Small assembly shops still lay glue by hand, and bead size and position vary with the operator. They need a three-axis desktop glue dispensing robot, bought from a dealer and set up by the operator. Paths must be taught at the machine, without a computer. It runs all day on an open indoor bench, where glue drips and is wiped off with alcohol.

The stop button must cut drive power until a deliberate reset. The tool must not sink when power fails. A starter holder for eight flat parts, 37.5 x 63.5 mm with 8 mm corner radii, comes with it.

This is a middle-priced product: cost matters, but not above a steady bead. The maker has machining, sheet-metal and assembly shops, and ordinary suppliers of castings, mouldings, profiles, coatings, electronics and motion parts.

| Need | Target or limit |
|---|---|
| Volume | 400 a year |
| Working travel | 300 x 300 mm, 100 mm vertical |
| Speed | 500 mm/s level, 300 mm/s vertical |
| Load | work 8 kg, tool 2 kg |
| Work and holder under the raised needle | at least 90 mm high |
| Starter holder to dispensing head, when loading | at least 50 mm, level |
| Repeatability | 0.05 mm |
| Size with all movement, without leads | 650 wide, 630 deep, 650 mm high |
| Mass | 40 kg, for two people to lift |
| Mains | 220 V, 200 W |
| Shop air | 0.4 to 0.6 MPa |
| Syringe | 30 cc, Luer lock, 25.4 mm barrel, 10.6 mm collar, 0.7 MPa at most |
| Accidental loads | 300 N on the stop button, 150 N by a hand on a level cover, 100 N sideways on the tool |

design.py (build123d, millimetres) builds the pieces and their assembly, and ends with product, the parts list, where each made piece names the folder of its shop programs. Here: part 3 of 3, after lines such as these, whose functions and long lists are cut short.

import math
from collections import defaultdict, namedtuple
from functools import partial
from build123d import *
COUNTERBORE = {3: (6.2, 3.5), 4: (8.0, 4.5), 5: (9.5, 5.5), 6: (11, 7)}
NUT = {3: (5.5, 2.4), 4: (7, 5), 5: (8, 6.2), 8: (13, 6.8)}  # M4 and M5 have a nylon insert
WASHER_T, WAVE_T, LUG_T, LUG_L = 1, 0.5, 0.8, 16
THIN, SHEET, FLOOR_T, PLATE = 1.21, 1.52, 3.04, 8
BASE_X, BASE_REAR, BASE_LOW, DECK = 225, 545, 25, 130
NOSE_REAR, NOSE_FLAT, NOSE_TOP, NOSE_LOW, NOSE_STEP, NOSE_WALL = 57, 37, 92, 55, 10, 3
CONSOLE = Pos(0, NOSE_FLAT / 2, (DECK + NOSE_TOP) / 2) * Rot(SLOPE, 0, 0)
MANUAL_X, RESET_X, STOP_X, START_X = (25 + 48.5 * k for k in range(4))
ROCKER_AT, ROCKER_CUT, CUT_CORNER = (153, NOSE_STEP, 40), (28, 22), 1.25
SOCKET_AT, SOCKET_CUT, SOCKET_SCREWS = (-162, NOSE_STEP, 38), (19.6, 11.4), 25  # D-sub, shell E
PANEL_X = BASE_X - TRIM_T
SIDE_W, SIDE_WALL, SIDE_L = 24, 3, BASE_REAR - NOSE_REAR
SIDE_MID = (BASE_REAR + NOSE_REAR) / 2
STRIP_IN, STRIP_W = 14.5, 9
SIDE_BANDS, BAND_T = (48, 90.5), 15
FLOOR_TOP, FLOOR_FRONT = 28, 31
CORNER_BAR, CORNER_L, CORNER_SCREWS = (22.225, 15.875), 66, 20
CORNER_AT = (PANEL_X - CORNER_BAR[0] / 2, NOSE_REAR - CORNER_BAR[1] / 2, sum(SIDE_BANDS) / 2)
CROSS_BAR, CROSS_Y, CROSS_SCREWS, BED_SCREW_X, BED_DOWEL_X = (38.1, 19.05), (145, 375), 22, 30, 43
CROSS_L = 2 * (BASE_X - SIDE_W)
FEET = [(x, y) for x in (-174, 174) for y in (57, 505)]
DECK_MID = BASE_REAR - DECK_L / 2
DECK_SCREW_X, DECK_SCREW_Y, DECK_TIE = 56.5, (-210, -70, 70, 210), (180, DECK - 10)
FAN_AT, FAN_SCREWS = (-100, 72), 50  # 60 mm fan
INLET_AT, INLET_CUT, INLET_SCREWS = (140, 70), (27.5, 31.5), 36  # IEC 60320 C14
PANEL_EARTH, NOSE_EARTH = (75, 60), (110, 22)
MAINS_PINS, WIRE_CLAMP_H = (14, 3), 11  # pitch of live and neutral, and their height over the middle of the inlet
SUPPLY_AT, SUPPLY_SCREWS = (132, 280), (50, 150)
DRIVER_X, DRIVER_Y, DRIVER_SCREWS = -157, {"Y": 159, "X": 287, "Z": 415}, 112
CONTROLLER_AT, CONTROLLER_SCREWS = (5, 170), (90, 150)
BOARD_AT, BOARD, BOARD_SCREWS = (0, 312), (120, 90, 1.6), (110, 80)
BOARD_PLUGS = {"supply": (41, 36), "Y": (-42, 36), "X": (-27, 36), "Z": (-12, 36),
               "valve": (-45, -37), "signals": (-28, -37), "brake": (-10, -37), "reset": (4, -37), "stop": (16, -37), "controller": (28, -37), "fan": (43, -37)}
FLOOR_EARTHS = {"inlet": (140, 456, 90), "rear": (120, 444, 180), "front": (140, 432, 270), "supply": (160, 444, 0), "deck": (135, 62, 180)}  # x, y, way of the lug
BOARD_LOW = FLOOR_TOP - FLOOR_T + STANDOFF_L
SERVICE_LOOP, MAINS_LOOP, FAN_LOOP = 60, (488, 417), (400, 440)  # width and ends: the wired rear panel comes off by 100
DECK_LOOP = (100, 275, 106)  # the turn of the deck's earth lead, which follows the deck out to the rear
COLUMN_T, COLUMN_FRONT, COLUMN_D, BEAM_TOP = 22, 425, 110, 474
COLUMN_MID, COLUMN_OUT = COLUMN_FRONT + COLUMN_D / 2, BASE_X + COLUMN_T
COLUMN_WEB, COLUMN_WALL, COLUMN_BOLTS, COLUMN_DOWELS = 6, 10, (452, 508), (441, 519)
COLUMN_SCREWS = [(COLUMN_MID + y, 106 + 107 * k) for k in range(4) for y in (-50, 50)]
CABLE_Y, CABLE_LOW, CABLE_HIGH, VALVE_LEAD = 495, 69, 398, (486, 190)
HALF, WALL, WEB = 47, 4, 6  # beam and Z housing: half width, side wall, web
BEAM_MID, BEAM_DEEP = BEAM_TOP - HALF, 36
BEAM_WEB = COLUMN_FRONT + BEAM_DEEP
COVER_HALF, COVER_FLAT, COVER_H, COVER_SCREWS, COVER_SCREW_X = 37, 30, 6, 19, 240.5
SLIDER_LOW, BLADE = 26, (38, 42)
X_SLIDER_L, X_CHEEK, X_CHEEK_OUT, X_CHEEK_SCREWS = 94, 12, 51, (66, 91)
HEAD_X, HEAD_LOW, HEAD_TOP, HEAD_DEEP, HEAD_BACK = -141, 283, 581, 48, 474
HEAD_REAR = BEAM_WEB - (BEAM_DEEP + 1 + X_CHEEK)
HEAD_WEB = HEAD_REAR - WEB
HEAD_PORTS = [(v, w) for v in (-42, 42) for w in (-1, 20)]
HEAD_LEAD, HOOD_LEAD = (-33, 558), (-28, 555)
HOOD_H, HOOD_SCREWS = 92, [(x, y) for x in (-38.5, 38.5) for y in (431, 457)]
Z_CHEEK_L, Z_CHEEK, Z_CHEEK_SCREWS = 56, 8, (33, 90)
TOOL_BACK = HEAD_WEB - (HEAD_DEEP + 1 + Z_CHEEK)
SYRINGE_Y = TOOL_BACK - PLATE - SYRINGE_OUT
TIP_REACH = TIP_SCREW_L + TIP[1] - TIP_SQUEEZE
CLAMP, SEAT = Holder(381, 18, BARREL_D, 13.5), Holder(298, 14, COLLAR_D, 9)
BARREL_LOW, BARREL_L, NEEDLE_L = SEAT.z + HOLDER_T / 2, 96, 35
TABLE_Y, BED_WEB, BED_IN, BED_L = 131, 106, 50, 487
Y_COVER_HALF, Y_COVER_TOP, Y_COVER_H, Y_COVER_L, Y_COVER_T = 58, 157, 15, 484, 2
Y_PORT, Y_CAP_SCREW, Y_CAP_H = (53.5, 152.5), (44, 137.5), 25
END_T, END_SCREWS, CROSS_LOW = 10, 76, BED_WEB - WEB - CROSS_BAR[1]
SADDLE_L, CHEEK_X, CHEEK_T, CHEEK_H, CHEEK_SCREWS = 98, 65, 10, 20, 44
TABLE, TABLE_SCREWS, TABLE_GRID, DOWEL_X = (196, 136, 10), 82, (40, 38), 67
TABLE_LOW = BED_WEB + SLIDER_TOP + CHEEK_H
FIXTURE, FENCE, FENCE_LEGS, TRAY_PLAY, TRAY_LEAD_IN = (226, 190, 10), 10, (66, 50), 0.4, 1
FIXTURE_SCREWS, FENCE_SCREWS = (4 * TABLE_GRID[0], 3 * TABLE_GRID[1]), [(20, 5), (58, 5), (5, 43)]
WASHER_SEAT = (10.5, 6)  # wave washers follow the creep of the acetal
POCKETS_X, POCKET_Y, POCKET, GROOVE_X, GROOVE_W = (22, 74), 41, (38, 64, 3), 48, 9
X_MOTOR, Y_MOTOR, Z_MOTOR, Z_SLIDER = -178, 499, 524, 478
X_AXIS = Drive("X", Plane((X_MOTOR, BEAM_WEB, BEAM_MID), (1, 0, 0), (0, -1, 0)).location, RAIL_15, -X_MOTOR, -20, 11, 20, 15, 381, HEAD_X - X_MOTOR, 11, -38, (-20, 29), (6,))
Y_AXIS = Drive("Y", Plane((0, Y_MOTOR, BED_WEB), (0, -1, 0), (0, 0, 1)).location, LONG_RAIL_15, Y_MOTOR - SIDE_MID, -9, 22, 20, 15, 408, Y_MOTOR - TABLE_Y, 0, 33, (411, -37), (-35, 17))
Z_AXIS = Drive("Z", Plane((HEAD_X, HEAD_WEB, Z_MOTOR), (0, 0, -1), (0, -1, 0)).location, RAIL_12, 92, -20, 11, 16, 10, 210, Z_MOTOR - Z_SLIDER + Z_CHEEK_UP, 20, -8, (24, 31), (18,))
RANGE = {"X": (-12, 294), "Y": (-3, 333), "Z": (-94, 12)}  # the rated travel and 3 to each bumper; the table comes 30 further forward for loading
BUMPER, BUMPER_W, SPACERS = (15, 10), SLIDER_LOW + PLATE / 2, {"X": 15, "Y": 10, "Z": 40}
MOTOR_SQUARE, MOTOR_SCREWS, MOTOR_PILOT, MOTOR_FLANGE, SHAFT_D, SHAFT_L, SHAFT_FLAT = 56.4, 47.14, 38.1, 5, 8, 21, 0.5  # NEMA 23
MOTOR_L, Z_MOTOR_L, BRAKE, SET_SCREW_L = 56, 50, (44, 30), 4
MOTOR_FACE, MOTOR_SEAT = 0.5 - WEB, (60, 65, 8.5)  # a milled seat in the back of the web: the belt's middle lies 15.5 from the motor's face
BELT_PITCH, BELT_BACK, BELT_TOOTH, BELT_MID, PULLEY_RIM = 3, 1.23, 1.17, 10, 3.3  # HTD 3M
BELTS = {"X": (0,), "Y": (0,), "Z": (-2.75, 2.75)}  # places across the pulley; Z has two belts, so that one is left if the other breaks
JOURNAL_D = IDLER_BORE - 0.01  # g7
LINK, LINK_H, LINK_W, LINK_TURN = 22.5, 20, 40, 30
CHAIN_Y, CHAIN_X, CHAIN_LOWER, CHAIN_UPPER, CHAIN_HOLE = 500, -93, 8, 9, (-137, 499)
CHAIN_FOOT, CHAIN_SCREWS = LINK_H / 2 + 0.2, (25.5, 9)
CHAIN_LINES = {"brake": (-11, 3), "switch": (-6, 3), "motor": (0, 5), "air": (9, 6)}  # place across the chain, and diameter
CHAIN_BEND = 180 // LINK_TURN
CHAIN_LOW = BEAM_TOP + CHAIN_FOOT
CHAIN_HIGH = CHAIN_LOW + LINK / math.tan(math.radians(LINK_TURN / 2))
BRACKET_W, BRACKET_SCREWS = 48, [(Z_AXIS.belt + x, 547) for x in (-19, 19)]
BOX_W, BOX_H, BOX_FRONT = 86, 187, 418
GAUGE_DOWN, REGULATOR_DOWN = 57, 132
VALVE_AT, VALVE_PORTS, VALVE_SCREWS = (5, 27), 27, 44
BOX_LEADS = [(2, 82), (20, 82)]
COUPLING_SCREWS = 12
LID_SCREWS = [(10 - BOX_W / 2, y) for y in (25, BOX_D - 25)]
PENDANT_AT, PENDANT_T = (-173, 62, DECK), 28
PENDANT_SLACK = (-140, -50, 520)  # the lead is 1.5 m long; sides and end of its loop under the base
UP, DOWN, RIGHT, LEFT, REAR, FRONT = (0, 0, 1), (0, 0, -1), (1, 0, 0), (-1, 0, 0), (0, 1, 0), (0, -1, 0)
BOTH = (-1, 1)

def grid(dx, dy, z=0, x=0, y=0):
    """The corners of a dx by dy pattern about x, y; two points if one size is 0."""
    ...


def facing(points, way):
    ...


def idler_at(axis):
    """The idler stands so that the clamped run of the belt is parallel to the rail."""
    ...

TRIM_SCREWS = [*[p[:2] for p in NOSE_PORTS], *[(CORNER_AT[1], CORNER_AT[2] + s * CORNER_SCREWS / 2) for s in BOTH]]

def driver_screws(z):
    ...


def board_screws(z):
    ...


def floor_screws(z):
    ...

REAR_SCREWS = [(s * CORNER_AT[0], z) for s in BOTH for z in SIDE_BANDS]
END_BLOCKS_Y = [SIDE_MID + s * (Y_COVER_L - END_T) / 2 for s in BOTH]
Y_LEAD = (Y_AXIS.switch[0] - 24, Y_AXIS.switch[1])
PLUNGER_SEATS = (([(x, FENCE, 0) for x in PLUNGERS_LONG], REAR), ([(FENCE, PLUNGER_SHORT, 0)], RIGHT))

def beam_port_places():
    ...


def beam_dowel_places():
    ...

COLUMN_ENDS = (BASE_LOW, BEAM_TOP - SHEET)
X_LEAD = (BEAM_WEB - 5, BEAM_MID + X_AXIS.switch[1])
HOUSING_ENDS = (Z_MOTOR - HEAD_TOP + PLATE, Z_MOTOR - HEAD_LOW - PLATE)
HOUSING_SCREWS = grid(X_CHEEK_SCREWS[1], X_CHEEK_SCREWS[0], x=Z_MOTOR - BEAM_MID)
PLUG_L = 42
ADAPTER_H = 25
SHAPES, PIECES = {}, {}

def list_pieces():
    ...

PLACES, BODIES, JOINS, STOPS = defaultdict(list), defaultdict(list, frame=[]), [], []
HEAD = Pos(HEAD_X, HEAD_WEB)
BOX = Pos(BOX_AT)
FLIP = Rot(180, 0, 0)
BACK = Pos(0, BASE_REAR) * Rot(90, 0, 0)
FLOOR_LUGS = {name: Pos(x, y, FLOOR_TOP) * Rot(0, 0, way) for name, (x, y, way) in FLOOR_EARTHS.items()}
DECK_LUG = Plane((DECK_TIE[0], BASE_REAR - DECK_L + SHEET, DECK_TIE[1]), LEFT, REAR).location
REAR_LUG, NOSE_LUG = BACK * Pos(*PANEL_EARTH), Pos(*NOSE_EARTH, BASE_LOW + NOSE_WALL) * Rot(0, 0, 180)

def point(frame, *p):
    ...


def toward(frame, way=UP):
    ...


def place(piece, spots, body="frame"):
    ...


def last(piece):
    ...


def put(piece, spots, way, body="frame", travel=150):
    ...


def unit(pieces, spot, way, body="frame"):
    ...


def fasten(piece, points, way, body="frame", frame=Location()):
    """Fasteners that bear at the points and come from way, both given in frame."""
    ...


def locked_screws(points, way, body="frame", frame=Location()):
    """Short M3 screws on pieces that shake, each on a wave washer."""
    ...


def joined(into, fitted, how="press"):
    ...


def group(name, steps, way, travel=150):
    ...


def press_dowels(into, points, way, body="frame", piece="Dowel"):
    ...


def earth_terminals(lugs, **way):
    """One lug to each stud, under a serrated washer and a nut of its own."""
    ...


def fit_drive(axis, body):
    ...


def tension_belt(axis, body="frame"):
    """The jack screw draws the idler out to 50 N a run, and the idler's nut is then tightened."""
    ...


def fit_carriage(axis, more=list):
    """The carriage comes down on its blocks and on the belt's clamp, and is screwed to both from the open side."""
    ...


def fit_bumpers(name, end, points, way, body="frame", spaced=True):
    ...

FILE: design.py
def build_frame():
    """The cross members set the width: the sides are pushed onto their dowels, and the Y unit is set down on them."""
    level, top = BED_WEB - WEB - CROSS_BAR[1] / 2, BED_WEB - WEB
    steps = [put("Cross member", [Pos(0, y, level) for y in CROSS_Y], UP)]
    for s, side in zip(BOTH, ("Left", "Right")):
        steps += [*[press_dowels(f"Cross member-{k}", [(s * CROSS_L / 2, y, level)], (s, 0, 0), piece="Long dowel") for k, y in enumerate(CROSS_Y, 1)],
                  put(f"{side} base side", Pos(s * BASE_X, SIDE_MID) * Rot(0, 0, -90 * s), (s, 0, 0)),
                  fasten("Cap screw M6x25", [p for y in CROSS_Y for p in grid(0, CROSS_SCREWS, level, s * (BASE_X - COUNTERBORE[6][1]), y)], (s, 0, 0))]
    return [*steps, press_dowels("Cross member-2", grid(2 * BED_DOWEL_X, 0, top, y=CROSS_Y[1]), UP),
            *group("Y unit", build_y_unit(), UP),
            fasten("Cap screw M6x25", [p for y in CROSS_Y for p in grid(2 * BED_SCREW_X, 0, CROSS_LOW, y=y)], DOWN),
            put("Wire clamp", [Pos(INLET_AT[0], y, CROSS_LOW) for y in CROSS_Y], DOWN),
            fasten("Cap screw M3x16", [(INLET_AT[0], y, CROSS_LOW - WIRE_CLAMP_H) for y in CROSS_Y], DOWN),
            joined("Left base side-1", fasten("Cable bush", [(SIDE_W - BASE_X, CABLE_Y, CABLE_LOW)], RIGHT))]


def build_base():
    low = FLOOR_TOP - FLOOR_T
    steps = [{"put": place("Floor plate", Pos(0, 0, FLOOR_TOP))},
             joined("Floor plate-1", put("Standoff", [Pos(p) for p in board_screws(low)], DOWN)),
             joined("Floor plate-1", fasten("Clinch nut M4", driver_screws(low), DOWN)),
             joined("Floor plate-1", put("Earth stud", [Pos(x, y, low) for x, y, _ in FLOOR_EARTHS.values()], DOWN))]
    for k, (x, y) in enumerate(FEET):
        steps += group(f"foot {k + 1}", [put("Foot", Pos(x, y), DOWN), fasten("Nut M8", [(x, y, low - NUT[8][1])], UP)], DOWN)
    return steps + [
        fasten("Nut M8", [(x, y, FLOOR_TOP) for x, y in FEET], UP),
        *earth_terminals(FLOOR_LUGS.values(), path=[[0, 0, 40]]),
        put("Power supply", Pos(*SUPPLY_AT, FLOOR_TOP), UP),
        fasten("Cap screw M4x8", grid(*SUPPLY_SCREWS, low, *SUPPLY_AT), DOWN),
        put("Stepper driver", [Pos(DRIVER_X, y, FLOOR_TOP) for y in DRIVER_Y.values()], UP),
        fasten("Cap screw M4x10", driver_screws(FLOOR_TOP + 4), UP),
        put("Motion controller", Pos(*CONTROLLER_AT, BOARD_LOW), UP),
        put("Interface board", Pos(*BOARD_AT, BOARD_LOW), UP),
        fasten("Button screw M3x6", board_screws(BOARD_LOW + BOARD[2]), UP),
        *group("base frame", build_frame(), UP),
        fasten("Cap screw M4x8", floor_screws(low), DOWN)]


def build_y_unit():
    front, rear = ([(v, y - s * END_T / 2, BED_WEB + BUMPER_W) for v in Y_AXIS.bumpers] for s, y in zip(BOTH, END_BLOCKS_Y))
    return [put("Y bed", Y_AXIS.frame, UP), *fit_drive(Y_AXIS, "frame"),
            joined("Y bed-1", fasten("Lead bush", [(*Y_LEAD, -WEB)], DOWN, frame=Y_AXIS.frame)),
            put("Y end block", [Pos(0, y, BED_WEB) for y in END_BLOCKS_Y], UP),
            fasten("Cap screw M5x16", [p for y in END_BLOCKS_Y for p in grid(END_SCREWS, 0, BED_WEB - WEB, y=y)], DOWN),
            tension_belt(Y_AXIS), *fit_bumpers("Y", 0, front, REAR, spaced=False), *fit_bumpers("Y", 1, rear, FRONT)]


def build_front():
    out, upright = toward(CONSOLE), Rot(90, 0, 0)
    buttons, socket = (MANUAL_X, RESET_X, START_X), Pos(SOCKET_AT) * upright
    return [put("Corner block", [Pos(s * CORNER_AT[0], *CORNER_AT[1:]) * Rot(0, 90 - 90 * s, 0) for s in BOTH], FRONT),
            fasten("Cap screw M5x25", [(x, NOSE_REAR - CORNER_BAR[1], z) for x, z in REAR_SCREWS], FRONT),
            *group("front", [
                put("Front panel", Location(), FRONT),
                fasten("Cap screw M4x12", [(*NOSE_EARTH, BASE_LOW)], DOWN),
                *earth_terminals([NOSE_LUG], path=[[0, 0, 10], [0, 60, 0]]),
                *[unit(("Push button", "Button cap"), CONSOLE * Pos(x, 0), out) for x in (MANUAL_X, RESET_X)],
                unit(("Start button", "Start cap", "Start ring"), CONSOLE * Pos(START_X, 0), out),
                put("Button nut", [CONSOLE * Pos(x, 0, -NOSE_WALL) * FLIP for x in buttons], toward(CONSOLE, DOWN)),
                put("Stop legend ring", CONSOLE * Pos(STOP_X, 0), out),
                unit(("Emergency stop", "Stop mushroom"), CONSOLE * Pos(STOP_X, 0, 1), out),
                put("Stop nut", CONSOLE * Pos(STOP_X, 0, -NOSE_WALL) * FLIP, toward(CONSOLE, DOWN)),
                unit(("Power switch", "Power rocker"), Pos(ROCKER_AT) * upright, FRONT),
                put("Pendant socket", socket, FRONT),
                fasten("Jack post", grid(SOCKET_SCREWS, 0, 1), UP, frame=socket)], FRONT),
            put("Right corner trim", Pos(PANEL_X, 0), RIGHT),
            put("Left corner trim", Pos(-PANEL_X, 0), LEFT),
            *[fasten("Countersunk screw M4x16", [(s * BASE_X, y, z) for y, z in TRIM_SCREWS], (s, 0, 0)) for s in BOTH]]


def close_base():
    """Once all leads are laid, the decks slide in from the rear."""
    rear, steps = BACK, []
    for s, side in zip(BOTH, ("left", "right")):
        earth = [fasten("Button screw M4x10", [(0, 0, -SHEET)], DOWN, frame=DECK_LUG), *earth_terminals([DECK_LUG], path=[[0, 20, 0], [0, 0, -40]])] if s > 0 else []
        steps += group(f"{side} deck", [put("Deck", Pos(0, DECK_MID, DECK) * Rot(0, 0, 90 - 90 * s), UP),
                                        joined(last("Deck"), fasten("Clinch nut", [(s * DECK_TIE[0], BASE_REAR - SHEET, DECK_TIE[1])], FRONT)), *earth], REAR, 500)
    return steps + [
        fasten("Button screw M3x6", [(s * DECK_SCREW_X, DECK_MID + y, DECK) for s in BOTH for y in DECK_SCREW_Y], UP),
        put("Slot strip", [Pos(s * (BASE_X - STRIP_IN), SIDE_MID, DECK) * Rot(0, 0, 90) for s in BOTH], REAR, travel=500),
        *group("rear", [put("Rear panel", rear, REAR),
                        joined("Rear panel-1", put("Earth stud", rear * Pos(*PANEL_EARTH, -SHEET), REAR)),
                        *earth_terminals([REAR_LUG], path=[[0, -40, 0]]),
                        put("Fan", rear * Pos(*FAN_AT), FRONT),
                        fasten("Button screw M4x25", grid(FAN_SCREWS, FAN_SCREWS, -SHEET, *FAN_AT), DOWN, frame=rear),
                        fasten("Nut M4", grid(FAN_SCREWS, FAN_SCREWS, 15, *FAN_AT), UP, frame=rear),
                        put("Mains inlet", rear * Pos(*INLET_AT, -SHEET) * Rot(0, 180, 0), REAR),
                        fasten("Cap screw M3x8", grid(INLET_SCREWS, 0, -SHEET - 3, *INLET_AT), DOWN, frame=rear),
                        fasten("Nut M3", grid(INLET_SCREWS, 0, 0, *INLET_AT), UP, frame=rear)], REAR),
        fasten("Cap screw M5x12", [(x, z, -SHEET) for x, z in REAR_SCREWS], DOWN, frame=rear),
        fasten("Button screw M3x6", grid(2 * DECK_TIE[0], 0, -SHEET, y=DECK_TIE[1]), DOWN, frame=rear)]

def build_table():
    """The Y cover slides in under the table from the rear, and out again for service."""
    def cheeks():
        return [put("Saddle cheek", [Pos(s * CHEEK_X, TABLE_Y, TABLE_LOW - CHEEK_H) * Rot(0, 0, 90) for s in BOTH], UP, "table"),
                fasten("Cap screw M4x12", grid(2 * CHEEK_X, CHEEK_SCREWS, BED_WEB + SLIDER_LOW + COUNTERBORE[4][1], y=TABLE_Y), DOWN, "table")]

    table = Pos(0, TABLE_Y, TABLE_LOW)
    steps = [*fit_carriage(Y_AXIS, cheeks),
             *group("table", [put("Table plate", table, UP, "table"), joined("Table plate-1", fasten("Dowel", grid(2 * DOWEL_X, 0, 1), UP, "table", table))], UP),
             fasten("Cap screw M5x12", grid(2 * CHEEK_X, TABLE_SCREWS, TABLE[2] - COUNTERBORE[5][1]), UP, "table", table),
             put("Y cover", Pos(0, SIDE_MID, Y_COVER_TOP) * Rot(0, 0, 90), REAR, travel=500)]
    for s in BOTH:
        cap = Pos(0, SIDE_MID + s * Y_COVER_L / 2, Y_COVER_TOP) * Rot(0, 0, 90 + 90 * s) * Rot(90, 0, 0)
        steps += [put("Y end cap", cap, toward(cap)),
                  fasten("Button screw M4x10", grid(2 * Y_CAP_SCREW[0], 0, SHEET, y=Y_CAP_SCREW[1] - Y_COVER_TOP), UP, frame=cap),
                  fasten("Button screw M3x6", grid(2 * Y_PORT[0], 0, SHEET, y=Y_PORT[1] - Y_COVER_TOP), UP, frame=cap)]
    return steps


def build_bridge():
    """Left column, beam and right column go on endwise, each onto its dowels, so that nothing is fitted between two fixed faces."""
    def bolts(s, places):
        return fasten("Cap screw M6x16", [(s * (BASE_X + COLUMN_WEB), y, z) for y, z in places], (s, 0, 0))

    def head_dowels():
        return [press_dowels("X slider-1", [(HEAD_X, HEAD_REAR, BEAM_MID + s * X_CHEEK_SCREWS[1] / 2) for s in BOTH], FRONT, "head")]

    foot, front = [(y, z) for y in COLUMN_BOLTS for z in SIDE_BANDS], Pos(0, COLUMN_FRONT, BEAM_MID) * Rot(90, 0, 0)
    steps = [press_dowels(f"{side} base side-1", [(s * BASE_X, y, SIDE_BANDS[1]) for y in COLUMN_DOWELS], (s, 0, 0)) for s, side in zip(BOTH, ("Left", "Right"))]
    steps += [put("Left column", Pos(-BASE_X, COLUMN_MID), LEFT), bolts(-1, foot),
              *group("beam", [put("Beam", X_AXIS.frame, UP), *[press_dowels("Beam-1", [(s * BASE_X, y, z) for y, z in beam_dowel_places()], (s, 0, 0)) for s in BOTH],
                              *fit_drive(X_AXIS, "frame")], RIGHT),
              bolts(-1, beam_port_places()),
              put("Right column", Pos(BASE_X, COLUMN_MID), RIGHT), bolts(1, foot + beam_port_places()), tension_belt(X_AXIS),
              joined("Beam-1", fasten("Cable bush", [(*CHAIN_HOLE, BEAM_TOP)], UP)),
              joined("Left column-1", fasten("Cable bush", [(-BASE_X - COLUMN_WEB, CABLE_Y, z) for z in (CABLE_LOW, CABLE_HIGH)], LEFT)),
              joined("Left column-1", fasten("Lead bush", [(-BASE_X - COLUMN_WEB, *X_LEAD)], LEFT))]
    for end, s in enumerate(BOTH):
        steps += fit_bumpers("X", end, [(s * BASE_X, BEAM_WEB - BUMPER_W, BEAM_MID + v) for v in X_AXIS.bumpers], (-s, 0, 0))
    return steps + [*fit_carriage(X_AXIS, head_dowels), put("X cover", front, FRONT),
                    fasten("Cap screw M4x12", grid(2 * COVER_SCREW_X, 2 * COVER_SCREWS, COVER_H), UP, frame=front)]


def build_head():
    top, low, sunk = HEAD_TOP - PLATE, HEAD_LOW + PLATE, COUNTERBORE[3][1]
    shelf = CHAIN_HIGH - CHAIN_FOOT
    return [put("Z housing", Z_AXIS.frame, FRONT, "head"),
            fasten("Cap screw M5x16", HOUSING_SCREWS, UP, "head", Z_AXIS.frame),
            joined("Z housing-1", fasten("Lead bush", [(HEAD_X + HEAD_LEAD[0], HEAD_REAR, HEAD_LEAD[1])], REAR, "head")),
            *fit_drive(Z_AXIS, "head"), *fit_carriage(Z_AXIS),
            *group("bottom cap", [put("Z bottom cap", HEAD * Pos(0, 0, low), DOWN, "head"), *fit_bumpers("Z", 0, [point(HEAD, v, -BUMPER_W, low) for v in Z_AXIS.bumpers], UP, "head")], DOWN, 80),
            fasten("Cap screw M3x10", [(v, -w, HEAD_LOW + sunk) for v, w in HEAD_PORTS], DOWN, "head", HEAD),
            tension_belt(Z_AXIS, "head"),
            *group("top cap", [put("Z top cap", HEAD * Pos(0, 0, top), UP, "head"),
                               *fit_bumpers("Z", 1, [point(HEAD, v, -BUMPER_W, top) for v in Z_AXIS.bumpers], DOWN, "head")], UP),
            fasten("Cap screw M3x10", [(v, -w, HEAD_TOP - sunk) for v, w in HEAD_PORTS], UP, "head", HEAD),
            put("Z cover", Z_AXIS.frame * Pos(sum(HOUSING_ENDS) / 2, 0, HEAD_DEEP), FRONT, "head"),
            fasten("Countersunk screw M3x12", grid(HEAD_TOP - HEAD_LOW - PLATE, 2 * COVER_SCREWS, HEAD_DEEP + COVER_H, sum(HOUSING_ENDS) / 2), UP, "head", Z_AXIS.frame),
            *group("motor cover", [
                put("Z motor cover", Pos(HEAD_X, HEAD_BACK, top), REAR, "head"),
                joined("Z motor cover-1", fasten("Clinch nut", [(HEAD_X + x, y, top - THIN) for x, y in HOOD_SCREWS], DOWN, "head")),
                joined("Z motor cover-1", fasten("Clinch nut", [(HEAD_X + x, HEAD_BACK - THIN, z) for x, z in BRACKET_SCREWS], FRONT, "head")),
                joined("Z motor cover-1", fasten("Cable bush", [(HEAD_X + HOOD_LEAD[0], HEAD_BACK, HOOD_LEAD[1])], REAR, "head"))], REAR),
            fasten("Cap screw M3x8", [(HEAD_X + x, y, HEAD_TOP - sunk) for x, y in HOOD_SCREWS], UP, "head"),
            *group("chain bracket", [put("Chain bracket", Pos(HEAD_X, HEAD_BACK, shelf), REAR, "head"),
                                     joined("Chain bracket-1", fasten("Clinch nut", grid(0, CHAIN_SCREWS[1], shelf - SHEET, HEAD_X, CHAIN_Y), DOWN, "head"))], REAR),
            *locked_screws([(HEAD_X + x, HEAD_BACK + SHEET, z) for x, z in BRACKET_SCREWS], REAR, "head")]


CHAIN_LINKS = CHAIN_LOWER + CHAIN_BEND - 1 + CHAIN_UPPER
ROLLING = range(CHAIN_LOWER - 1, CHAIN_LINKS - 1)  # the links that pass through the bend


def link_body(k):
    return f"chain link {k + 1}" if k in ROLLING else "frame" if k < ROLLING[0] else "head"


def link_turn(k, x=0):
    """The angle between link k and the one before it, with the head at x."""
    into = k - CHAIN_LOWER - x / (2 * LINK)
    return LINK_TURN * max(0, min(1, into + 1, CHAIN_BEND - into))


def link_frames():
    frames = [Pos(CHAIN_X, CHAIN_Y, CHAIN_LOW)]
    for k in range(1, CHAIN_LINKS + 1):
        frames.append(frames[-1] * Pos(LINK, 0) * Rot(0, -link_turn(k), 0))
    return frames


def lay_chain():
    frames = link_frames()
    links = [*[place("Chain link", frames[k], link_body(k)) for k in range(CHAIN_LINKS)], place("Chain moving end", frames[-1], "head")]
    return [put("Chain fixed end", frames[0], REAR), *locked_screws(grid(0, CHAIN_SCREWS[1], 2.5 - CHAIN_FOOT, -CHAIN_SCREWS[0]), UP, frame=frames[0]),
            *[{"put": link, "in_place": "opened"} for link in links],  # each link snaps over the pins of the last
            *locked_screws(grid(0, CHAIN_SCREWS[1], CHAIN_FOOT - 2.5, CHAIN_SCREWS[0]), DOWN, "head", frames[-1])]


COUPLING = Plane((-COLUMN_OUT - SHEET, *COLUMN_SCREWS[0]), (0, 0, 1), (-1, 0, 0)).location


def close_bridge():
    back, out, cap_x = Pos(0, COLUMN_FRONT + COLUMN_D, BEAM_MID) * Rot(90, 0, 0), COLUMN_OUT + SHEET, 2 * BASE_X + COLUMN_T
    return [put("Beam back", back, REAR),
            fasten("Button screw M4x10", grid(2 * COVER_SCREW_X, 2 * COVER_SCREWS, -SHEET), DOWN, frame=back),
            put("Column cap", [Pos(p) for p in grid(cap_x, 0, COLUMN_ENDS[1], y=COLUMN_MID)], UP),
            fasten("Button screw M3x6", grid(cap_x, COLUMN_D - COLUMN_WALL, BEAM_TOP, y=COLUMN_MID), UP),
            put("Right column cover", Pos(COLUMN_OUT, COLUMN_MID) * Plane.YZ.location, RIGHT),
            fasten("Button screw M4x10", [(out, y, z) for y, z in COLUMN_SCREWS], RIGHT),
            put("Left column cover", Pos(-out, COLUMN_MID) * Plane.YZ.location, LEFT),
            joined("Left column cover-1", put("Grommet", facing([(-out, *VALVE_LEAD)], RIGHT), LEFT), "snap"),
            fasten("Button screw M4x10", [(-out, y, z) for y, z in COLUMN_SCREWS[1:4]], LEFT),
            put("Air coupling", COUPLING, LEFT),
            fasten("Cap screw M4x12", [(0, 0, 3), (-COUPLING_SCREWS, 0, 3)], UP, frame=COUPLING)]


GAUGE = BOX * Pos(0, 0, -GAUGE_DOWN) * Rot(90, 0, 0)
REGULATOR = BOX * Pos(0, 0, -REGULATOR_DOWN) * Rot(90, 0, 0)
VALVE = BOX * Pos(*VALVE_AT, -THIN)


def build_air_box():
    return [put("Air box", BOX, LEFT),
            fasten("Button screw M4x10", [(-COLUMN_OUT - SHEET - THIN, y, z) for y, z in COLUMN_SCREWS[4:]], LEFT),
            joined("Air box-1", put("Grommet", [BOX * Pos(x, y, -BOX_H) for x, y in BOX_LEADS], DOWN, travel=40), "snap"),
            {"put": place("Solenoid valve", VALVE), "path": [[0, 0, -2], [-120, 0, 0]]},
            fasten("Button screw M3x6", grid(VALVE_SCREWS, 0, THIN, y=9), UP, frame=VALVE),
            put("Silencer", VALVE * Pos(-VALVE_PORTS / 2, 0), UP),
            put("Outlet fitting", VALVE * Pos(VALVE_PORTS / 2, 0), UP),
            unit(("Gauge", "Gauge dial", "Gauge window"), GAUGE, FRONT),
            {"put": place("Gauge clamp", GAUGE * Pos(0, 0, -THIN)), "path": [[0, 55, 0], [-120, 0, 0]]},
            {"put": place("Gauge nut", GAUGE * Pos(0, 0, -THIN - 25.75) * FLIP), "path": [[0, 30, 0], [-120, 0, 0]]},
            {"put": place("Regulator", REGULATOR) + place("Regulator knob", REGULATOR), "path": [[0, 40, 0], [-120, 0, 0]]},
            put("Regulator nut", REGULATOR, FRONT),
            *group("lid", [put("Air box lid", BOX, LEFT),
                           joined("Air box lid-1", fasten("Clinch nut", [(x, y, -2 * THIN) for x, y in LID_SCREWS], DOWN, frame=BOX)),
                           joined("Air box lid-1", fasten("Clinch nut", [(x, y, 2 * THIN - BOX_H) for x, y in LID_SCREWS], UP, frame=BOX))], LEFT),
            fasten("Button screw M3x6", [(x, y, 0) for x, y in LID_SCREWS], UP, frame=BOX),
            fasten("Button screw M3x6", [(x, y, -BOX_H) for x, y in LID_SCREWS], DOWN, frame=BOX)]


SYRINGE = Pos(HEAD_X, SYRINGE_Y, BARREL_LOW)


def build_tool():
    plate, flange = Pos(HEAD_X, TOOL_BACK, Z_SLIDER) * Rot(90, 0, 0), SYRINGE * Pos(0, 0, BARREL_L)
    return [*group("tool", [put("Tool plate", plate, FRONT, "slide"),
                            put("Syringe clamp", Pos(HEAD_X, SYRINGE_Y, CLAMP.z), FRONT, "slide"),
                            put("Syringe seat", Pos(HEAD_X, SYRINGE_Y, SEAT.z), FRONT, "slide"),
                            fasten("Countersunk screw M4x16", [p for h in (CLAMP, SEAT) for p in grid(2 * h.screws, 0, h.z, HEAD_X, TOOL_BACK)], REAR, "slide")], FRONT),
            fasten("Cap screw M4x16", grid(Z_CHEEK_SCREWS[1], Z_CHEEK_SCREWS[0], PLATE), UP, "slide", plate),
            *group("syringe", [unit(("Syringe barrel", "Syringe piston", "Needle hub", "Needle"), SYRINGE, UP, "slide"),
                               {**unit(("Syringe adapter", "Adapter seal"), flange, UP, "slide"), "turn": {"at": point(flange, 0, 0), "axis": UP, "angle": 90}}], UP),
            *[unit(("Clamp screw", "Clamp screw tip"), Pos(HEAD_X, SYRINGE_Y - h.grips / 2 - TIP_REACH, h.z) * Rot(90, 0, 0), FRONT, "slide") for h in (CLAMP, SEAT)]]


PLUGS = [Pos(SOCKET_AT) * Pos(0, -6) * Rot(90, 0, 0), Pos(PENDANT_AT) * Pos(0, 5, PENDANT_T / 2) * Rot(90, 0, 0)]


def equip():
    w, d, t = FIXTURE
    fixture = Pos(0, TABLE_Y, TABLE_LOW + TABLE[2])
    corners = [fixture * Plane((x, y, 1.5 * t), (-x, 0, 0), (0, 0, x * y)).location for x, y, _ in grid(w, d)]
    fences = []
    for k, ((x, y, _), corner) in enumerate(zip(grid(w, d), corners), 1):  # the front and right fences are the datum
        steps = [put("Fixture corner", corner, UP, "table")]
        for wanted, (points, way) in zip((y > 0, x < 0), PLUNGER_SEATS):
            if wanted:
                steps.append(fasten("Ball plunger", points, way, "table", corner))
        fences += group(f"fence {k}", steps, UP) if steps[1:] else steps
    return [*group("fixture", [put("Fixture plate", fixture, UP, "table"), *fences,
                               fasten("Cap screw M3x16", [p for x, y in FENCE_SCREWS for p in grid(w - 2 * x, d - 2 * y, COUNTERBORE[3][1])], DOWN, "table", fixture)], UP),
            fasten("Wave washer", grid(*FIXTURE_SCREWS, t - WASHER_SEAT[1]), UP, "table", fixture),
            fasten("Cap screw M5x12", grid(*FIXTURE_SCREWS, t - WASHER_SEAT[1] + WAVE_T), UP, "table", fixture),
            put("Fixture tray", fixture * Pos(TRAY_PLAY / 2, -TRAY_PLAY / 2, t), UP, "table"),
            unit(("Pendant", "Pendant window", "Pendant display", "Pendant keypad"), Pos(PENDANT_AT), UP),
            put("Pendant plug", PLUGS, FRONT),
            *[fasten("Plug screw", grid(SOCKET_SCREWS, 0, 14), UP, frame=plug) for plug in PLUGS]]


def copies(piece):
    shape = SHAPES[piece]()
    return [spot * shape for spot in PLACES[piece]]


# Cables and tubes

def run(d, *corners, body="frame"):
    """Points and directions along straight runs, each corner rounded to 3.5 diameters or as far as there is room."""
    ps = [Vector(p) for p in corners]
    ways = [(b - a).normalized() for a, b in zip(ps, ps[1:])]
    room = [(b - a).length * (0.95 if k in (0, len(ways) - 1) else 0.48) for k, (a, b) in enumerate(zip(ps, ps[1:]))]
    marks = [(ps[0], ways[0])]
    for k, p in enumerate(ps[1:-1]):
        cut = min(3.5 * d * math.tan(math.radians(ways[k].get_angle(ways[k + 1])) / 2) + 2, room[k], room[k + 1])
        marks += [(p - ways[k] * cut, ways[k]), (p + ways[k + 1] * cut, ways[k + 1])]
    return [mark(body, p, way) for p, way in [*marks, (ps[-1], ways[-1])]]


def mark(body, at, way):
    return [body, [round(v, 2) for v in at], [round(v, 3) for v in Vector(way).normalized()]]


def cable(d, colour, *corners, then=()):
    return {"d": d, "finish": colour if colour == "clear" else f"{colour} rubber", "through": [*run(d, *corners), *then]}


def through_chain(line):
    """From the strain relief of the fixed end to that of the moving end."""
    side, frames = CHAIN_LINES[line][0], link_frames()
    return [mark("frame", point(frames[0], -20, side), RIGHT), *[mark(link_body(k), point(frame, LINK / 2, side), toward(frame, RIGHT)) for k, frame in enumerate(frames)]]


def plug(name, z=None, pin=0):
    """The mouth of a socket on the interface board, or a point above it; the power sockets at the rear are the taller ones."""
    x, y = BOARD_PLUGS[name]
    return BOARD_AT[0] + x + pin, BOARD_AT[1] + y, z or BOARD_LOW + BOARD[2] + (10 if y > 0 else 6)


def terminal(x, y, z=BOARD_LOW + 12):
    return CONTROLLER_AT[0] + x, CONTROLLER_AT[1] + y, z


def driver(name, y, out=0, z=FLOOR_TOP + 14):
    return DRIVER_X + 49 + out, DRIVER_Y[name] + y, z


def supply(k, z=FLOOR_TOP + 18):
    return SUPPLY_AT[0] + 46 - 9.5 * k, SUPPLY_AT[1] - 100, z


def up_the_column(x, y, lift, inside):
    """From the base through the left side, up the column and into the rear of the beam."""
    return [(-190, CABLE_Y + y, CABLE_LOW + lift), (x, CABLE_Y + y, CABLE_LOW + lift), (x, CABLE_Y + y, CABLE_HIGH - lift), (inside, CABLE_Y + y, CABLE_HIGH - lift)]


def service_loop(x, y0, y1, z, way):
    """Slack in a lead that runs along Y: out to one side at y0, and back at y1."""
    return [(x, y0, z), (x + way * SERVICE_LOOP, y0, z), (x + way * SERVICE_LOOP, y1, z), (x, y1, z)]


def mains_wiring():
    (x, z), (rx, ry, rz), pins = INLET_AT, ROCKER_AT, BASE_REAR + SHEET - 28
    wires = []
    for colour, s, k in (("brown", 1, 0), ("blue", -1, 1)):
        lane, level = x + s * MAINS_PINS[0] / 2, z + MAINS_PINS[1]
        slack = service_loop(lane, MAINS_LOOP[0] + x - lane, MAINS_LOOP[1] + lane - x, level, -1)
        wires += [cable(2.5, colour, (lane, pins, level), *slack, (lane, 118, level), (rx + 6 * s, 70, rz + 5), (rx + 6 * s, ry + 28, rz + 5)),
                  cable(2.5, colour, (rx + 6 * s, ry + 28, rz - 5), (rx + 6 * s, 95, rz - 5), (supply(k)[0], 150, 62), supply(k, 62), supply(k))]
    to_inlet, to_rear, to_nose, to_supply, to_deck, rear, nose, deck = (point(lug, LUG_L, 0, 2) for lug in (*FLOOR_LUGS.values(), REAR_LUG, NOSE_LUG, DECK_LUG))
    return wires + [cable(2.5, "green", (x, pins, z + 7), (x, 500, z + 7), (194, 500, z + 7), (194, 488, to_inlet[2]), (x, 488, to_inlet[2]), to_inlet),  # the last to come taut
                    cable(2.5, "green", to_rear, (58, *to_rear[1:]), (58, 475, to_rear[2]), (120, 475, 45), (120, *rear[1:]), rear),
                    cable(2.5, "green", to_deck, (DECK_LOOP[0], *to_deck[1:]), (DECK_LOOP[0], to_deck[1], DECK_LOOP[2]), DECK_LOOP, (x, *DECK_LOOP[1:]), (x, *deck[1:]), deck),
                    cable(2.5, "green", to_nose, (to_nose[0], 402, to_nose[2]), (66, 402, nose[2]), (66, *nose[1:]), nose),
                    cable(2.5, "green", to_supply, (195, *to_supply[1:]), (195, 400, 36), (195, 260, 68), (supply(2)[0], 215, 68), supply(2, 68), supply(2))]


def base_wiring():
    def behind(x, depth, y=0):
        return point(CONSOLE, x, y, -depth), point(CONSOLE, x, y, -62)

    wires = [cable(2.5, colour, supply(k), supply(k, z), plug("supply", z, pin), plug("supply", pin=pin)) for colour, k, z, pin in (("red", 8, 64, -2.5), ("black", 5, 68, 2.5))]
    for name, z, y in (("Y", 60, -46), ("X", 64, 30), ("Z", 68, 50)):
        wires += [cable(4, "red", plug(name), plug(name, z), driver(name, 15, 45, z), driver(name, 15, 18), driver(name, 15)),
                  cable(4, "grey", terminal(-44.5, y), terminal(-44.5, y, 73), driver(name, -35, 38, 73 if name != "Y" else 68), driver(name, -35, 16), driver(name, -35))]
    for x, to in ((MANUAL_X, 0), (RESET_X, 10), (START_X, 30)):
        wires.append(cable(3, "grey", *behind(x, 30), terminal(to, -74.5, 66), terminal(to, -74.5)))
    for colour, pin in (("red", -1.25), ("black", 1.25)):
        slack = service_loop(pin - 30, FAN_LOOP[0] - pin, FAN_LOOP[1] + pin, 76, 1)
        wires.append(cable(1.6, colour, plug("fan", pin=pin), plug("fan", 76, pin), *slack, (FAN_AT[0] + 45, 500, 50 + pin),
                           (FAN_AT[0] + 27, 512, 54 + pin), (FAN_AT[0] + 27, BASE_REAR - 15, 54 + pin)))
    return wires + [
        cable(3, "yellow", *behind(STOP_X - 4, 41), terminal(20, -74.5, 70), terminal(20, -74.5)),
        cable(3, "yellow", *behind(STOP_X + 4, 41), (66, 150, 75), plug("stop", 75), plug("stop")),
        cable(3, "yellow", *behind(RESET_X + 4, 30), (62, 150, 72), plug("reset", 72), plug("reset")),
        cable(4, "red", plug("controller"), plug("controller", 64), terminal(18, 74.5, 64), terminal(18, 74.5)),
        cable(4, "grey", terminal(-17, 74.5), terminal(-17, 74.5, 64), plug("signals", 64), plug("signals")),
        cable(4, "grey", (SOCKET_AT[0], NOSE_STEP + 10, SOCKET_AT[2]), (SOCKET_AT[0], 42, SOCKET_AT[2]), (-100, 70, 66), terminal(-25, -74.5, 66), terminal(-25, -74.5))]


def axis_wiring():
    y_plug = point(Y_AXIS.frame, 0, Y_AXIS.belt - MOTOR_SQUARE / 2 - 6, MOTOR_FACE - MOTOR_L + 8)
    x_plug = point(X_AXIS.frame, -8, X_AXIS.belt - MOTOR_SQUARE / 2 - 3.5, MOTOR_FACE - MOTOR_L + 8)
    z_plug = point(Z_AXIS.frame, -8, Z_AXIS.belt - MOTOR_SQUARE / 2 - 3.5, MOTOR_FACE - Z_MOTOR_L + 8)
    x_eye, y_eye, z_eye = (point(a.frame, a.switch[0] - 14, a.switch[1], 2) for a in (X_AXIS, Y_AXIS, Z_AXIS))
    y_hole, (hole_x, hole_z) = Y_MOTOR - Y_LEAD[0], (HEAD_X + HEAD_LEAD[0], HEAD_LEAD[1])
    mouth, beside, outside = HEAD_X - 6, CHAIN_Y + CHAIN_LINES["switch"][0], CHAIN_Y + CHAIN_LINES["brake"][0]
    hood_x, hood_z = HEAD_X + HOOD_LEAD[0], HOOD_LEAD[1]
    brake = point(Z_AXIS.frame, 0, Z_AXIS.belt - BRAKE[0] / 2, MOTOR_FACE - Z_MOTOR_L - BRAKE[1] + 6)
    return [
        cable(5, "black", driver("Y", 38), driver("Y", 38, 36), (-72, 250, 46), (-72, 400, 46), (-40, *y_plug[1:]), y_plug),
        cable(5, "black", driver("X", 38), driver("X", 38, 28), (-80, 400, 58), (-80, CABLE_Y + 6, CABLE_LOW - 3), *up_the_column(-242, 6, -3, -216), (-198, *x_plug[1:]), x_plug),
        cable(5, "black", driver("Z", 38), driver("Z", 38, 20), (-88, CABLE_Y, CABLE_LOW - 3), *up_the_column(-242, 0, -3, CHAIN_HOLE[0] - 3),
              (CHAIN_HOLE[0] - 3, CHAIN_Y, CHAIN_LOW), (CHAIN_X - 24, CHAIN_Y, CHAIN_LOW),
              then=through_chain("motor") + run(5, (mouth, CHAIN_Y, CHAIN_HIGH), (hood_x + 2, CHAIN_Y, hood_z + 6), (hood_x + 2, z_plug[1], hood_z - 4), z_plug, body="head")),
        cable(3, "red", plug("brake"), plug("brake", 70), (-50, 300, 70), (-50, CABLE_Y, CABLE_LOW + 7), *up_the_column(-240, 0, 7, CHAIN_HOLE[0] - 1),
              (CHAIN_HOLE[0] - 1, CHAIN_Y - 8, CHAIN_LOW), (CHAIN_X - 24, outside, CHAIN_LOW),
              then=through_chain("brake") + run(3, (mouth, outside, CHAIN_HIGH), (hood_x - 14, outside, CHAIN_HIGH), (hood_x - 14, *brake[1:]), brake, body="head")),
        cable(3, "grey", terminal(-44.5, -60), terminal(-44.5, -60, 70), (y_eye[0], y_hole, 90), (y_eye[0], y_hole, y_eye[2] + 2), y_eye),
        cable(3, "grey", terminal(-44.5, -10), terminal(-44.5, -10, 77), (-60, 200, 77), (-60, CABLE_Y - 3, CABLE_LOW + 4), *up_the_column(-236, -3, 4, 0)[:2],
              (-236, CABLE_Y - 3, 330), (-243, X_LEAD[0], 400), (-243, *X_LEAD), (-222, *X_LEAD), x_eye),
        cable(3, "grey", terminal(-44.5, 10), terminal(-44.5, 10, 77), (-55, 220, 77), (-55, CABLE_Y + 3, CABLE_LOW + 4), *up_the_column(-236, 3, 4, CHAIN_HOLE[0] + 3),
              (CHAIN_HOLE[0] + 3, CHAIN_Y - 6, CHAIN_LOW), (CHAIN_X - 24, beside, CHAIN_LOW),
              then=through_chain("switch") + run(3, (mouth, beside, CHAIN_HIGH), (hood_x - 4, beside, hood_z + 4), (hole_x, HEAD_BACK - 20, hole_z),
                                           (hole_x, HEAD_WEB - 13, hole_z), (z_eye[0], HEAD_WEB - 13, hole_z), z_eye, body="head"))]


def air_lines():
    beside = CHAIN_Y + CHAIN_LINES["air"][0]
    hose, lead = (point(BOX, x, y, -BOX_H) for x, y in BOX_LEADS)
    inlet, outlet, gauge = (point(REGULATOR, x, y, -46) for x, y in ((0, -26), (0, 26), (-26, 0)))
    source, dial, valve, coil = point(COUPLING, 0, 34, 11), point(GAUGE, 0, 0, -50), point(VALVE, 14, 29, -13), point(VALVE, -12, 58, -22)
    shot, adapter = point(VALVE, VALVE_PORTS / 2, 0, 9), point(SYRINGE, 0, 0, BARREL_L + ADAPTER_H)
    return [
        cable(4, "black", plug("valve"), plug("valve", 54), (-66, 310, 54), (-66, CABLE_Y - 6, CABLE_LOW - 3), *up_the_column(-240, -6, -3, 0)[:2],
              (-236, VALVE_LEAD[0], VALVE_LEAD[1] - 2), (-264, VALVE_LEAD[0], VALVE_LEAD[1] + 2), (*lead[:2], 265), (*lead[:2], 400), (*coil[:2], 435), coil),
        cable(6, "black", source, (source[0], hose[1] + 12, source[2]), (-270, hose[1] + 6, 180), (*hose[:2], 255), (*hose[:2], inlet[2]), inlet),
        cable(4, "blue", gauge, (gauge[0], gauge[1] + 26, gauge[2]), (dial[0], dial[1] + 22, dial[2]), dial),
        cable(6, "blue", outlet, (outlet[0], outlet[1] + 54, outlet[2]), (valve[0], valve[1] + 44, valve[2]), valve),
        {"d": 6, "finish": "clear", "through": [
            mark("frame", shot, UP), mark("frame", (-238, 476, 520), (1, 1, 0)), mark("frame", (-165, beside, 492), (1, 0, -0.3)),
            mark("frame", (CHAIN_X - 31, beside, CHAIN_LOW), RIGHT), *through_chain("air"), mark("head", (HEAD_X - 6, beside, CHAIN_HIGH), LEFT),
            mark("head", (-212, 492, 551), (-1, -0.7, -0.15)), mark("head", (-246, 420, 541), (0, -1, -0.2)), mark("head", (-194, 328, 511), (1, -0.8, -0.6)),
            mark("slide", (-156, 310, 474), (0.6, 0, -1)), mark("slide", adapter, DOWN)]}]


def pendant_lead():
    base, hand = (point(spot, 0, 0, PLUG_L) for spot in PLUGS)
    (left, right, end), d = PENDANT_SLACK, 5
    lying = [(-174, -25), (-174, 10), (left, 45), (left, end), (right, end), (right, 125), (-167, 7), (-167, base[1])]
    return {"d": d, "finish": "black rubber", "through": [
        mark("frame", hand, FRONT), mark("frame", (-180, -42, 118), (0, -1, -0.9)), mark("frame", (-174, -64, 55), DOWN),
        *run(d, *[(x, y, d / 2) for x, y in lying]), mark("frame", (-164, -56, 20), (0.1, 0, 1)), mark("frame", base, REAR)]}


# Motion

MOVES = {"Y": "table", "X": "head", "Z": "slide"}
CARRIAGES = {"Y": "Y carriage plate", "X": "X slider", "Z": "Z slider"}
AXES = ((Y_AXIS, "frame", REAR), (X_AXIS, "frame", RIGHT), (Z_AXIS, "head", UP))


def joints():
    found = [{"name": a.name, "type": "slide", "on": on, "moves": MOVES[a.name], "at": point(a.frame, a.carriage, a.rail, a.guide.seat + a.guide.h / 2), "axis": way, "range": RANGE[a.name]}
             for a, on, way in AXES]
    for a, on, _ in AXES:
        for part, at in (("rotor", (0, a.belt)), ("idler", idler_at(a))):
            found.append({"name": f"{a.name} {part}", "type": "hinge", "on": on, "moves": f"{a.name} {part}", "at": point(a.frame, *at, BELT_MID), "axis": toward(a.frame)})
    frames = link_frames()
    return found + [{"name": link_body(k), "type": "hinge", "on": link_body(k - 1), "moves": link_body(k), "at": point(frames[k], 0, 0), "axis": FRONT,
                     "range": [-1 - link_turn(k), LINK_TURN + 1 - link_turn(k)], "limp": k > ROLLING[0]} for k in ROLLING]


def couples():
    found = []
    for k, (a, _, way) in enumerate(AXES, 1):
        wheel = "Z pulley-1" if a is Z_AXIS else f"Drive pulley-{k}"
        ratio = -360 / (a.teeth * BELT_PITCH) * Vector(way).dot(Vector(toward(a.frame, RIGHT)))
        for band in [f"{a.name} belt-{n + 1}" for n in range(len(BELTS[a.name]))]:
            found += [{"follows": f"{a.name} rotor", "drive": a.name, "ratio": ratio, "between": [f"Belt clamp plate-{k}", wheel], "belt": band},
                      {"follows": f"{a.name} idler", "drive": f"{a.name} rotor", "between": [f"Idler-{k}", wheel], "belt": band}]
    return found


def show():
    def cross(x0, y0, x1, y1, speed):
        turns = [x for x in range(0, RANGE["X"][1], int(2 * LINK)) if min(x0, x1) < x < max(x0, x1)]
        stages = sorted([x0, *turns, x1], reverse=x1 < x0)
        return [{"move": {"X": x, "Y": y0 + (y1 - y0) * (x - x0) / (x1 - x0), **{link_body(k): link_turn(k, x) - link_turn(k) for k in ROLLING[1:-1]}},
                 "seconds": round(abs(x - before) / speed, 2), "steady": True} for before, x in zip(stages, stages[1:])]

    down = TABLE_LOW + TABLE[2] + 2 * FIXTURE[2] - 2 - (BARREL_LOW - NEEDLE_L)
    moves, x, y = [], 0, 0
    for across, row in ((-POCKETS_X[1], 1), (POCKETS_X[1], -1)):
        left, near = across - HEAD_X - 10, SYRINGE_Y - TABLE_Y - row * POCKET_Y - 22
        moves += [*cross(x, y, left, near, 100 if row > 0 else 220), {"move": {"Z": down}, "seconds": 0.4},
                  {"move": {"Y": near + 44}, "seconds": 0.35}, *cross(left, near + 44, left + 20, near + 44, 100),
                  {"move": {"Y": near}, "seconds": 0.35}, *cross(left + 20, near, left, near, 100), {"move": {"Z": 0}, "seconds": 0.4}]
        x, y = left, near
    return moves + cross(x, y, 0, 0, 200)


if __name__ == "__main__":
    list_pieces()
    order = [*build_base(), *build_front(), *build_bridge(), *build_head(), *lay_chain(), *close_bridge(), *build_air_box(),
             *close_base(), *build_table(), *build_tool(), *equip()]

    assembly = Compound(children=[
        *copies("Right base side"),  # Right base side
        *copies("Left base side"),  # Left base side
        *copies("Slot strip"),  # Slot strip
        *copies("Front panel"),  # Front panel
        *copies("Right corner trim"),  # Right corner trim
        *copies("Left corner trim"),  # Left corner trim
        *copies("Corner block"),  # Corner block
        *copies("Cross member"),  # Cross member
        *copies("Floor plate"),  # Floor plate
        *copies("Rear panel"),  # Rear panel
        *copies("Deck"),  # Deck
        *copies("Y bed"),  # Y bed
        *copies("Y end block"),  # Y end block
        *copies("Y cover"),  # Y cover
        *copies("Y end cap"),  # Y end cap
        *copies("Y carriage plate"),  # Y carriage plate
        *copies("Saddle cheek"),  # Saddle cheek
        *copies("Table plate"),  # Table plate
        *copies("Fixture plate"),  # Fixture plate
        *copies("Fixture corner"),  # Fixture corner
        *copies("Fixture tray"),  # Fixture tray
        *copies("Right column"),  # Right column
        *copies("Left column"),  # Left column
        *copies("Right column cover"),  # Right column cover
        *copies("Left column cover"),  # Left column cover
        *copies("Column cap"),  # Column cap
        *copies("Beam"),  # Beam
        *copies("Beam back"),  # Beam back
        *copies("X cover"),  # X cover
        *copies("X slider"),  # X slider
        *copies("Z housing"),  # Z housing
        *copies("Z slider"),  # Z slider
        *copies("Z cover"),  # Z cover
        *copies("Z top cap"),  # Z top cap
        *copies("Z bottom cap"),  # Z bottom cap
        *copies("Z motor cover"),  # Z motor cover
        *copies("Chain bracket"),  # Chain bracket
        *copies("Tool plate"),  # Tool plate
        *copies("Syringe clamp"),  # Syringe clamp
        *copies("Syringe seat"),  # Syringe seat
        *copies("Belt tensioner"),  # Belt tensioner
        *copies("Idler pin"),  # Idler pin
        *copies("Belt clamp"),  # Belt clamp
        *copies("Belt clamp plate"),  # Belt clamp plate
        *copies("Home flag"),  # Home flag
        *copies("Air box"),  # Air box
        *copies("Air box lid"),  # Air box lid
        *copies("Interface board"),  # Interface board
        *copies("Cap screw M3x8"),  # Cap screw M3x8
        *copies("Cap screw M3x10"),  # Cap screw M3x10
        *copies("Cap screw M3x14"),  # Cap screw M3x14
        *copies("Cap screw M3x16"),  # Cap screw M3x16
        *copies("Cap screw M4x8"),  # Cap screw M4x8
        *copies("Cap screw M4x10"),  # Cap screw M4x10
        *copies("Cap screw M4x12"),  # Cap screw M4x12
        *copies("Cap screw M4x14"),  # Cap screw M4x14
        *copies("Cap screw M4x16"),  # Cap screw M4x16
        *copies("Cap screw M5x12"),  # Cap screw M5x12
        *copies("Cap screw M5x16"),  # Cap screw M5x16
        *copies("Cap screw M5x25"),  # Cap screw M5x25
        *copies("Cap screw M6x16"),  # Cap screw M6x16
        *copies("Cap screw M6x25"),  # Cap screw M6x25
        *copies("Button screw M3x6"),  # Button screw M3x6
        *copies("Button screw M4x10"),  # Button screw M4x10
        *copies("Button screw M4x25"),  # Button screw M4x25
        *copies("Countersunk screw M3x12"),  # Countersunk screw M3x12
        *copies("Countersunk screw M4x16"),  # Countersunk screw M4x16
        *copies("Nut M3"),  # Nut M3
        *copies("Nut M4"),  # Nut M4
        *copies("Nut M5"),  # Nut M5
        *copies("Nut M8"),  # Nut M8
        *copies("Set screw"),  # Set screw
        *copies("Wave washer"),  # Wave washer
        *copies("Wave washer M3"),  # Wave washer M3
        *copies("Washer M5"),  # Washer M5
        *copies("Serrated washer"),  # Serrated washer
        *copies("Clinch nut"),  # Clinch nut
        *copies("Clinch nut M4"),  # Clinch nut M4
        *copies("Standoff"),  # Standoff
        *copies("Earth stud"),  # Earth stud
        *copies("Earth lug"),  # Earth lug
        *copies("Wire clamp"),  # Wire clamp
        *copies("Dowel"),  # Dowel
        *copies("Long dowel"),  # Long dowel
        *copies("Ball plunger"),  # Ball plunger
        *copies("Clamp screw"),  # Clamp screw
        *copies("Clamp screw tip"),  # Clamp screw tip
        *copies("E clip"),  # E clip
        *copies("Grommet"),  # Grommet
        *copies("Cable bush"),  # Cable bush
        *copies("Lead bush"),  # Lead bush
        *copies("Foot"),  # Foot
        *copies("Motor"),  # Motor
        *copies("Motor rotor"),  # Motor rotor
        *copies("Z motor"),  # Z motor
        *copies("Z motor rotor"),  # Z motor rotor
        *copies("Drive pulley"),  # Drive pulley
        *copies("Z pulley"),  # Z pulley
        *copies("Idler"),  # Idler
        *copies("Idler sleeve"),  # Idler sleeve
        *copies("Y belt"),  # Y belt
        *copies("X belt"),  # X belt
        *copies("Z belt"),  # Z belt
        *copies("Y rail 15"),  # Y rail 15
        *copies("X rail 15"),  # X rail 15
        *copies("Y rail block 15"),  # Y rail block 15
        *copies("X rail block 15"),  # X rail block 15
        *copies("Z rail 12"),  # Z rail 12
        *copies("Z rail block 12"),  # Z rail block 12
        *copies("Home switch"),  # Home switch
        *copies("Bumper"),  # Bumper
        *copies("X bumper spacer"),  # X bumper spacer
        *copies("Y bumper spacer"),  # Y bumper spacer
        *copies("Z bumper spacer"),  # Z bumper spacer
        *copies("Chain link"),  # Chain link
        *copies("Chain fixed end"),  # Chain fixed end
        *copies("Chain moving end"),  # Chain moving end
        *copies("Power supply"),  # Power supply
        *copies("Stepper driver"),  # Stepper driver
        *copies("Motion controller"),  # Motion controller
        *copies("Fan"),  # Fan
        *copies("Mains inlet"),  # Mains inlet
        *copies("Push button"),  # Push button
        *copies("Button cap"),  # Button cap
        *copies("Start button"),  # Start button
        *copies("Start cap"),  # Start cap
        *copies("Start ring"),  # Start ring
        *copies("Button nut"),  # Button nut
        *copies("Emergency stop"),  # Emergency stop
        *copies("Stop mushroom"),  # Stop mushroom
        *copies("Stop legend ring"),  # Stop legend ring
        *copies("Stop nut"),  # Stop nut
        *copies("Power switch"),  # Power switch
        *copies("Power rocker"),  # Power rocker
        *copies("Pendant socket"),  # Pendant socket
        *copies("Jack post"),  # Jack post
        *copies("Pendant plug"),  # Pendant plug
        *copies("Plug screw"),  # Plug screw
        *copies("Pendant"),  # Pendant
        *copies("Pendant window"),  # Pendant window
        *copies("Pendant display"),  # Pendant display
        *copies("Pendant keypad"),  # Pendant keypad
        *copies("Gauge"),  # Gauge

        *copies("Gauge dial"),  # Gauge dial
        *copies("Gauge window"),  # Gauge window
        *copies("Gauge clamp"),  # Gauge clamp
        *copies("Gauge nut"),  # Gauge nut
        *copies("Regulator"),  # Regulator
        *copies("Regulator knob"),  # Regulator knob
        *copies("Regulator nut"),  # Regulator nut
        *copies("Solenoid valve"),  # Solenoid valve
        *copies("Silencer"),  # Silencer
        *copies("Outlet fitting"),  # Outlet fitting
        *copies("Air coupling"),  # Air coupling
        *copies("Syringe barrel"),  # Syringe barrel
        *copies("Syringe piston"),  # Syringe piston
        *copies("Needle hub"),  # Needle hub
        *copies("Needle"),  # Needle
        *copies("Syringe adapter"),  # Syringe adapter
        *copies("Adapter seal"),  # Adapter seal
    ])

    product = {
        "name": "Three-axis desktop glue dispensing robot",
        "yearly": 400,
        "pieces": PIECES,
        "bodies": BODIES,
        "joins": [*JOINS, ["Power switch-1", "Front panel-1", "snap"], ["Fixture tray-1", "Fixture plate-1", "rests"],
                  ["Pendant-1", "Deck-1", "rests"], ["Pendant-1", "Left base side-1", "rests"]],
        "joints": joints(),
        "stops": STOPS,
        "loops": [{"between": [link_body(ROLLING[-1]), "head"], "at": point(link_frames()[ROLLING[-1] + 1], 0, 0), "axis": FRONT}],
        "couples": couples(),
        # Rated: half the holding torque at the pulley's pitch radius; peak: the pull-out torque at low speed.
        # The Z brake holds 0.6 N m, 78 N at the belt, against the 28 N of slide and payload.
        "drives": [{"joint": "Y", "by": ["Motor-1", "Motor rotor-1"], "rated": 60, "peak": 100, "speed": 500},
                   {"joint": "X", "by": ["Motor-2", "Motor rotor-2"], "rated": 60, "peak": 100, "speed": 500},
                   {"joint": "Z", "by": ["Z motor-1", "Z motor rotor-1"], "rated": 58, "peak": 95, "speed": 300, "brake": True}],
        # The tool's load hangs on the syringe seat; the needle's tip lies 30 below it
        "tools": [{"on": "Syringe seat-1", "at": (HEAD_X, SYRINGE_Y, SEAT.z), "payload_kg": 2},
                  {"on": "Table plate-1", "at": (0, TABLE_Y, TABLE_LOW + TABLE[2]), "payload_kg": 8}],
        "carries": [{"on": ["Fixture tray-1"], "newtons": 80}],
        # 220 V, 1.2 A: fused inlet, two-pole rocker, supply.
        # Earth: inlet, supply, front panel, rear panel and right deck each have a stud of their own in the floor; sides, Y bed and left deck through bare threads.
        # 24 V, 8.8 A: supply to the interface board (fuse 7.5 A), which feeds the controller (0.2 A) and the fan (0.1 A).
        # 24 V switched, 5 A: two 6 A contacts of the board's force-guided relay (3 NO + 1 NC) feed the three drivers and the valve through a soft start.
        # The stop button drops it; it pulls in again only by the reset button's second contact, and then holds itself by its third NO contact.
        # Z brake, 0.17 A: fed through the stop button, and lifted by the board's MOSFET while the controller asks and the drivers have over 20.8 V.
        # X, Y and Z motors, 2.8 A a phase: a 4.2 A driver each, by a four-core cable; step and direction come from the controller.
        # X and Z leads climb the left column; those of Z go on through the drag chain, beside the air tube.
        # Controller inputs: three home switches, manual, reset, start, the second stop contact, the relay's back contact, and the pendant by RS-232.
        # Valve, 0.13 A: the controller's shot output switches it through the board's MOSFET.
        "cables": [*mains_wiring(), *base_wiring(), *axis_wiring(), *air_lines(), pendant_lead()],
        "order": order,
        "show": show(),
        # The watts are the supply's rating. Loads: a blow on the stop button, a hand on the Y cover, a push on the tool plate.
        "spec": {"grams": 35600, "volts": 220, "watts": 200, "size": [585, None, HEAD_TOP],
                 "loads": [{"on": "Front panel-1", "newtons": 300, "way": toward(CONSOLE, DOWN), "at": point(CONSOLE, STOP_X, 15)},
                           {"on": "Y cover-1", "newtons": 150, "way": DOWN, "at": (0, SIDE_MID, Y_COVER_TOP)},
                           {"on": "Tool plate-1", "newtons": 100, "way": RIGHT, "at": (HEAD_X, TOOL_BACK - PLATE, SEAT.z)}]},
        "tolerances": {"Idler pin": {"features": [{"at": (JOURNAL_D / 2, 0, BELT_MID), "size": "js7"}]}},
    }
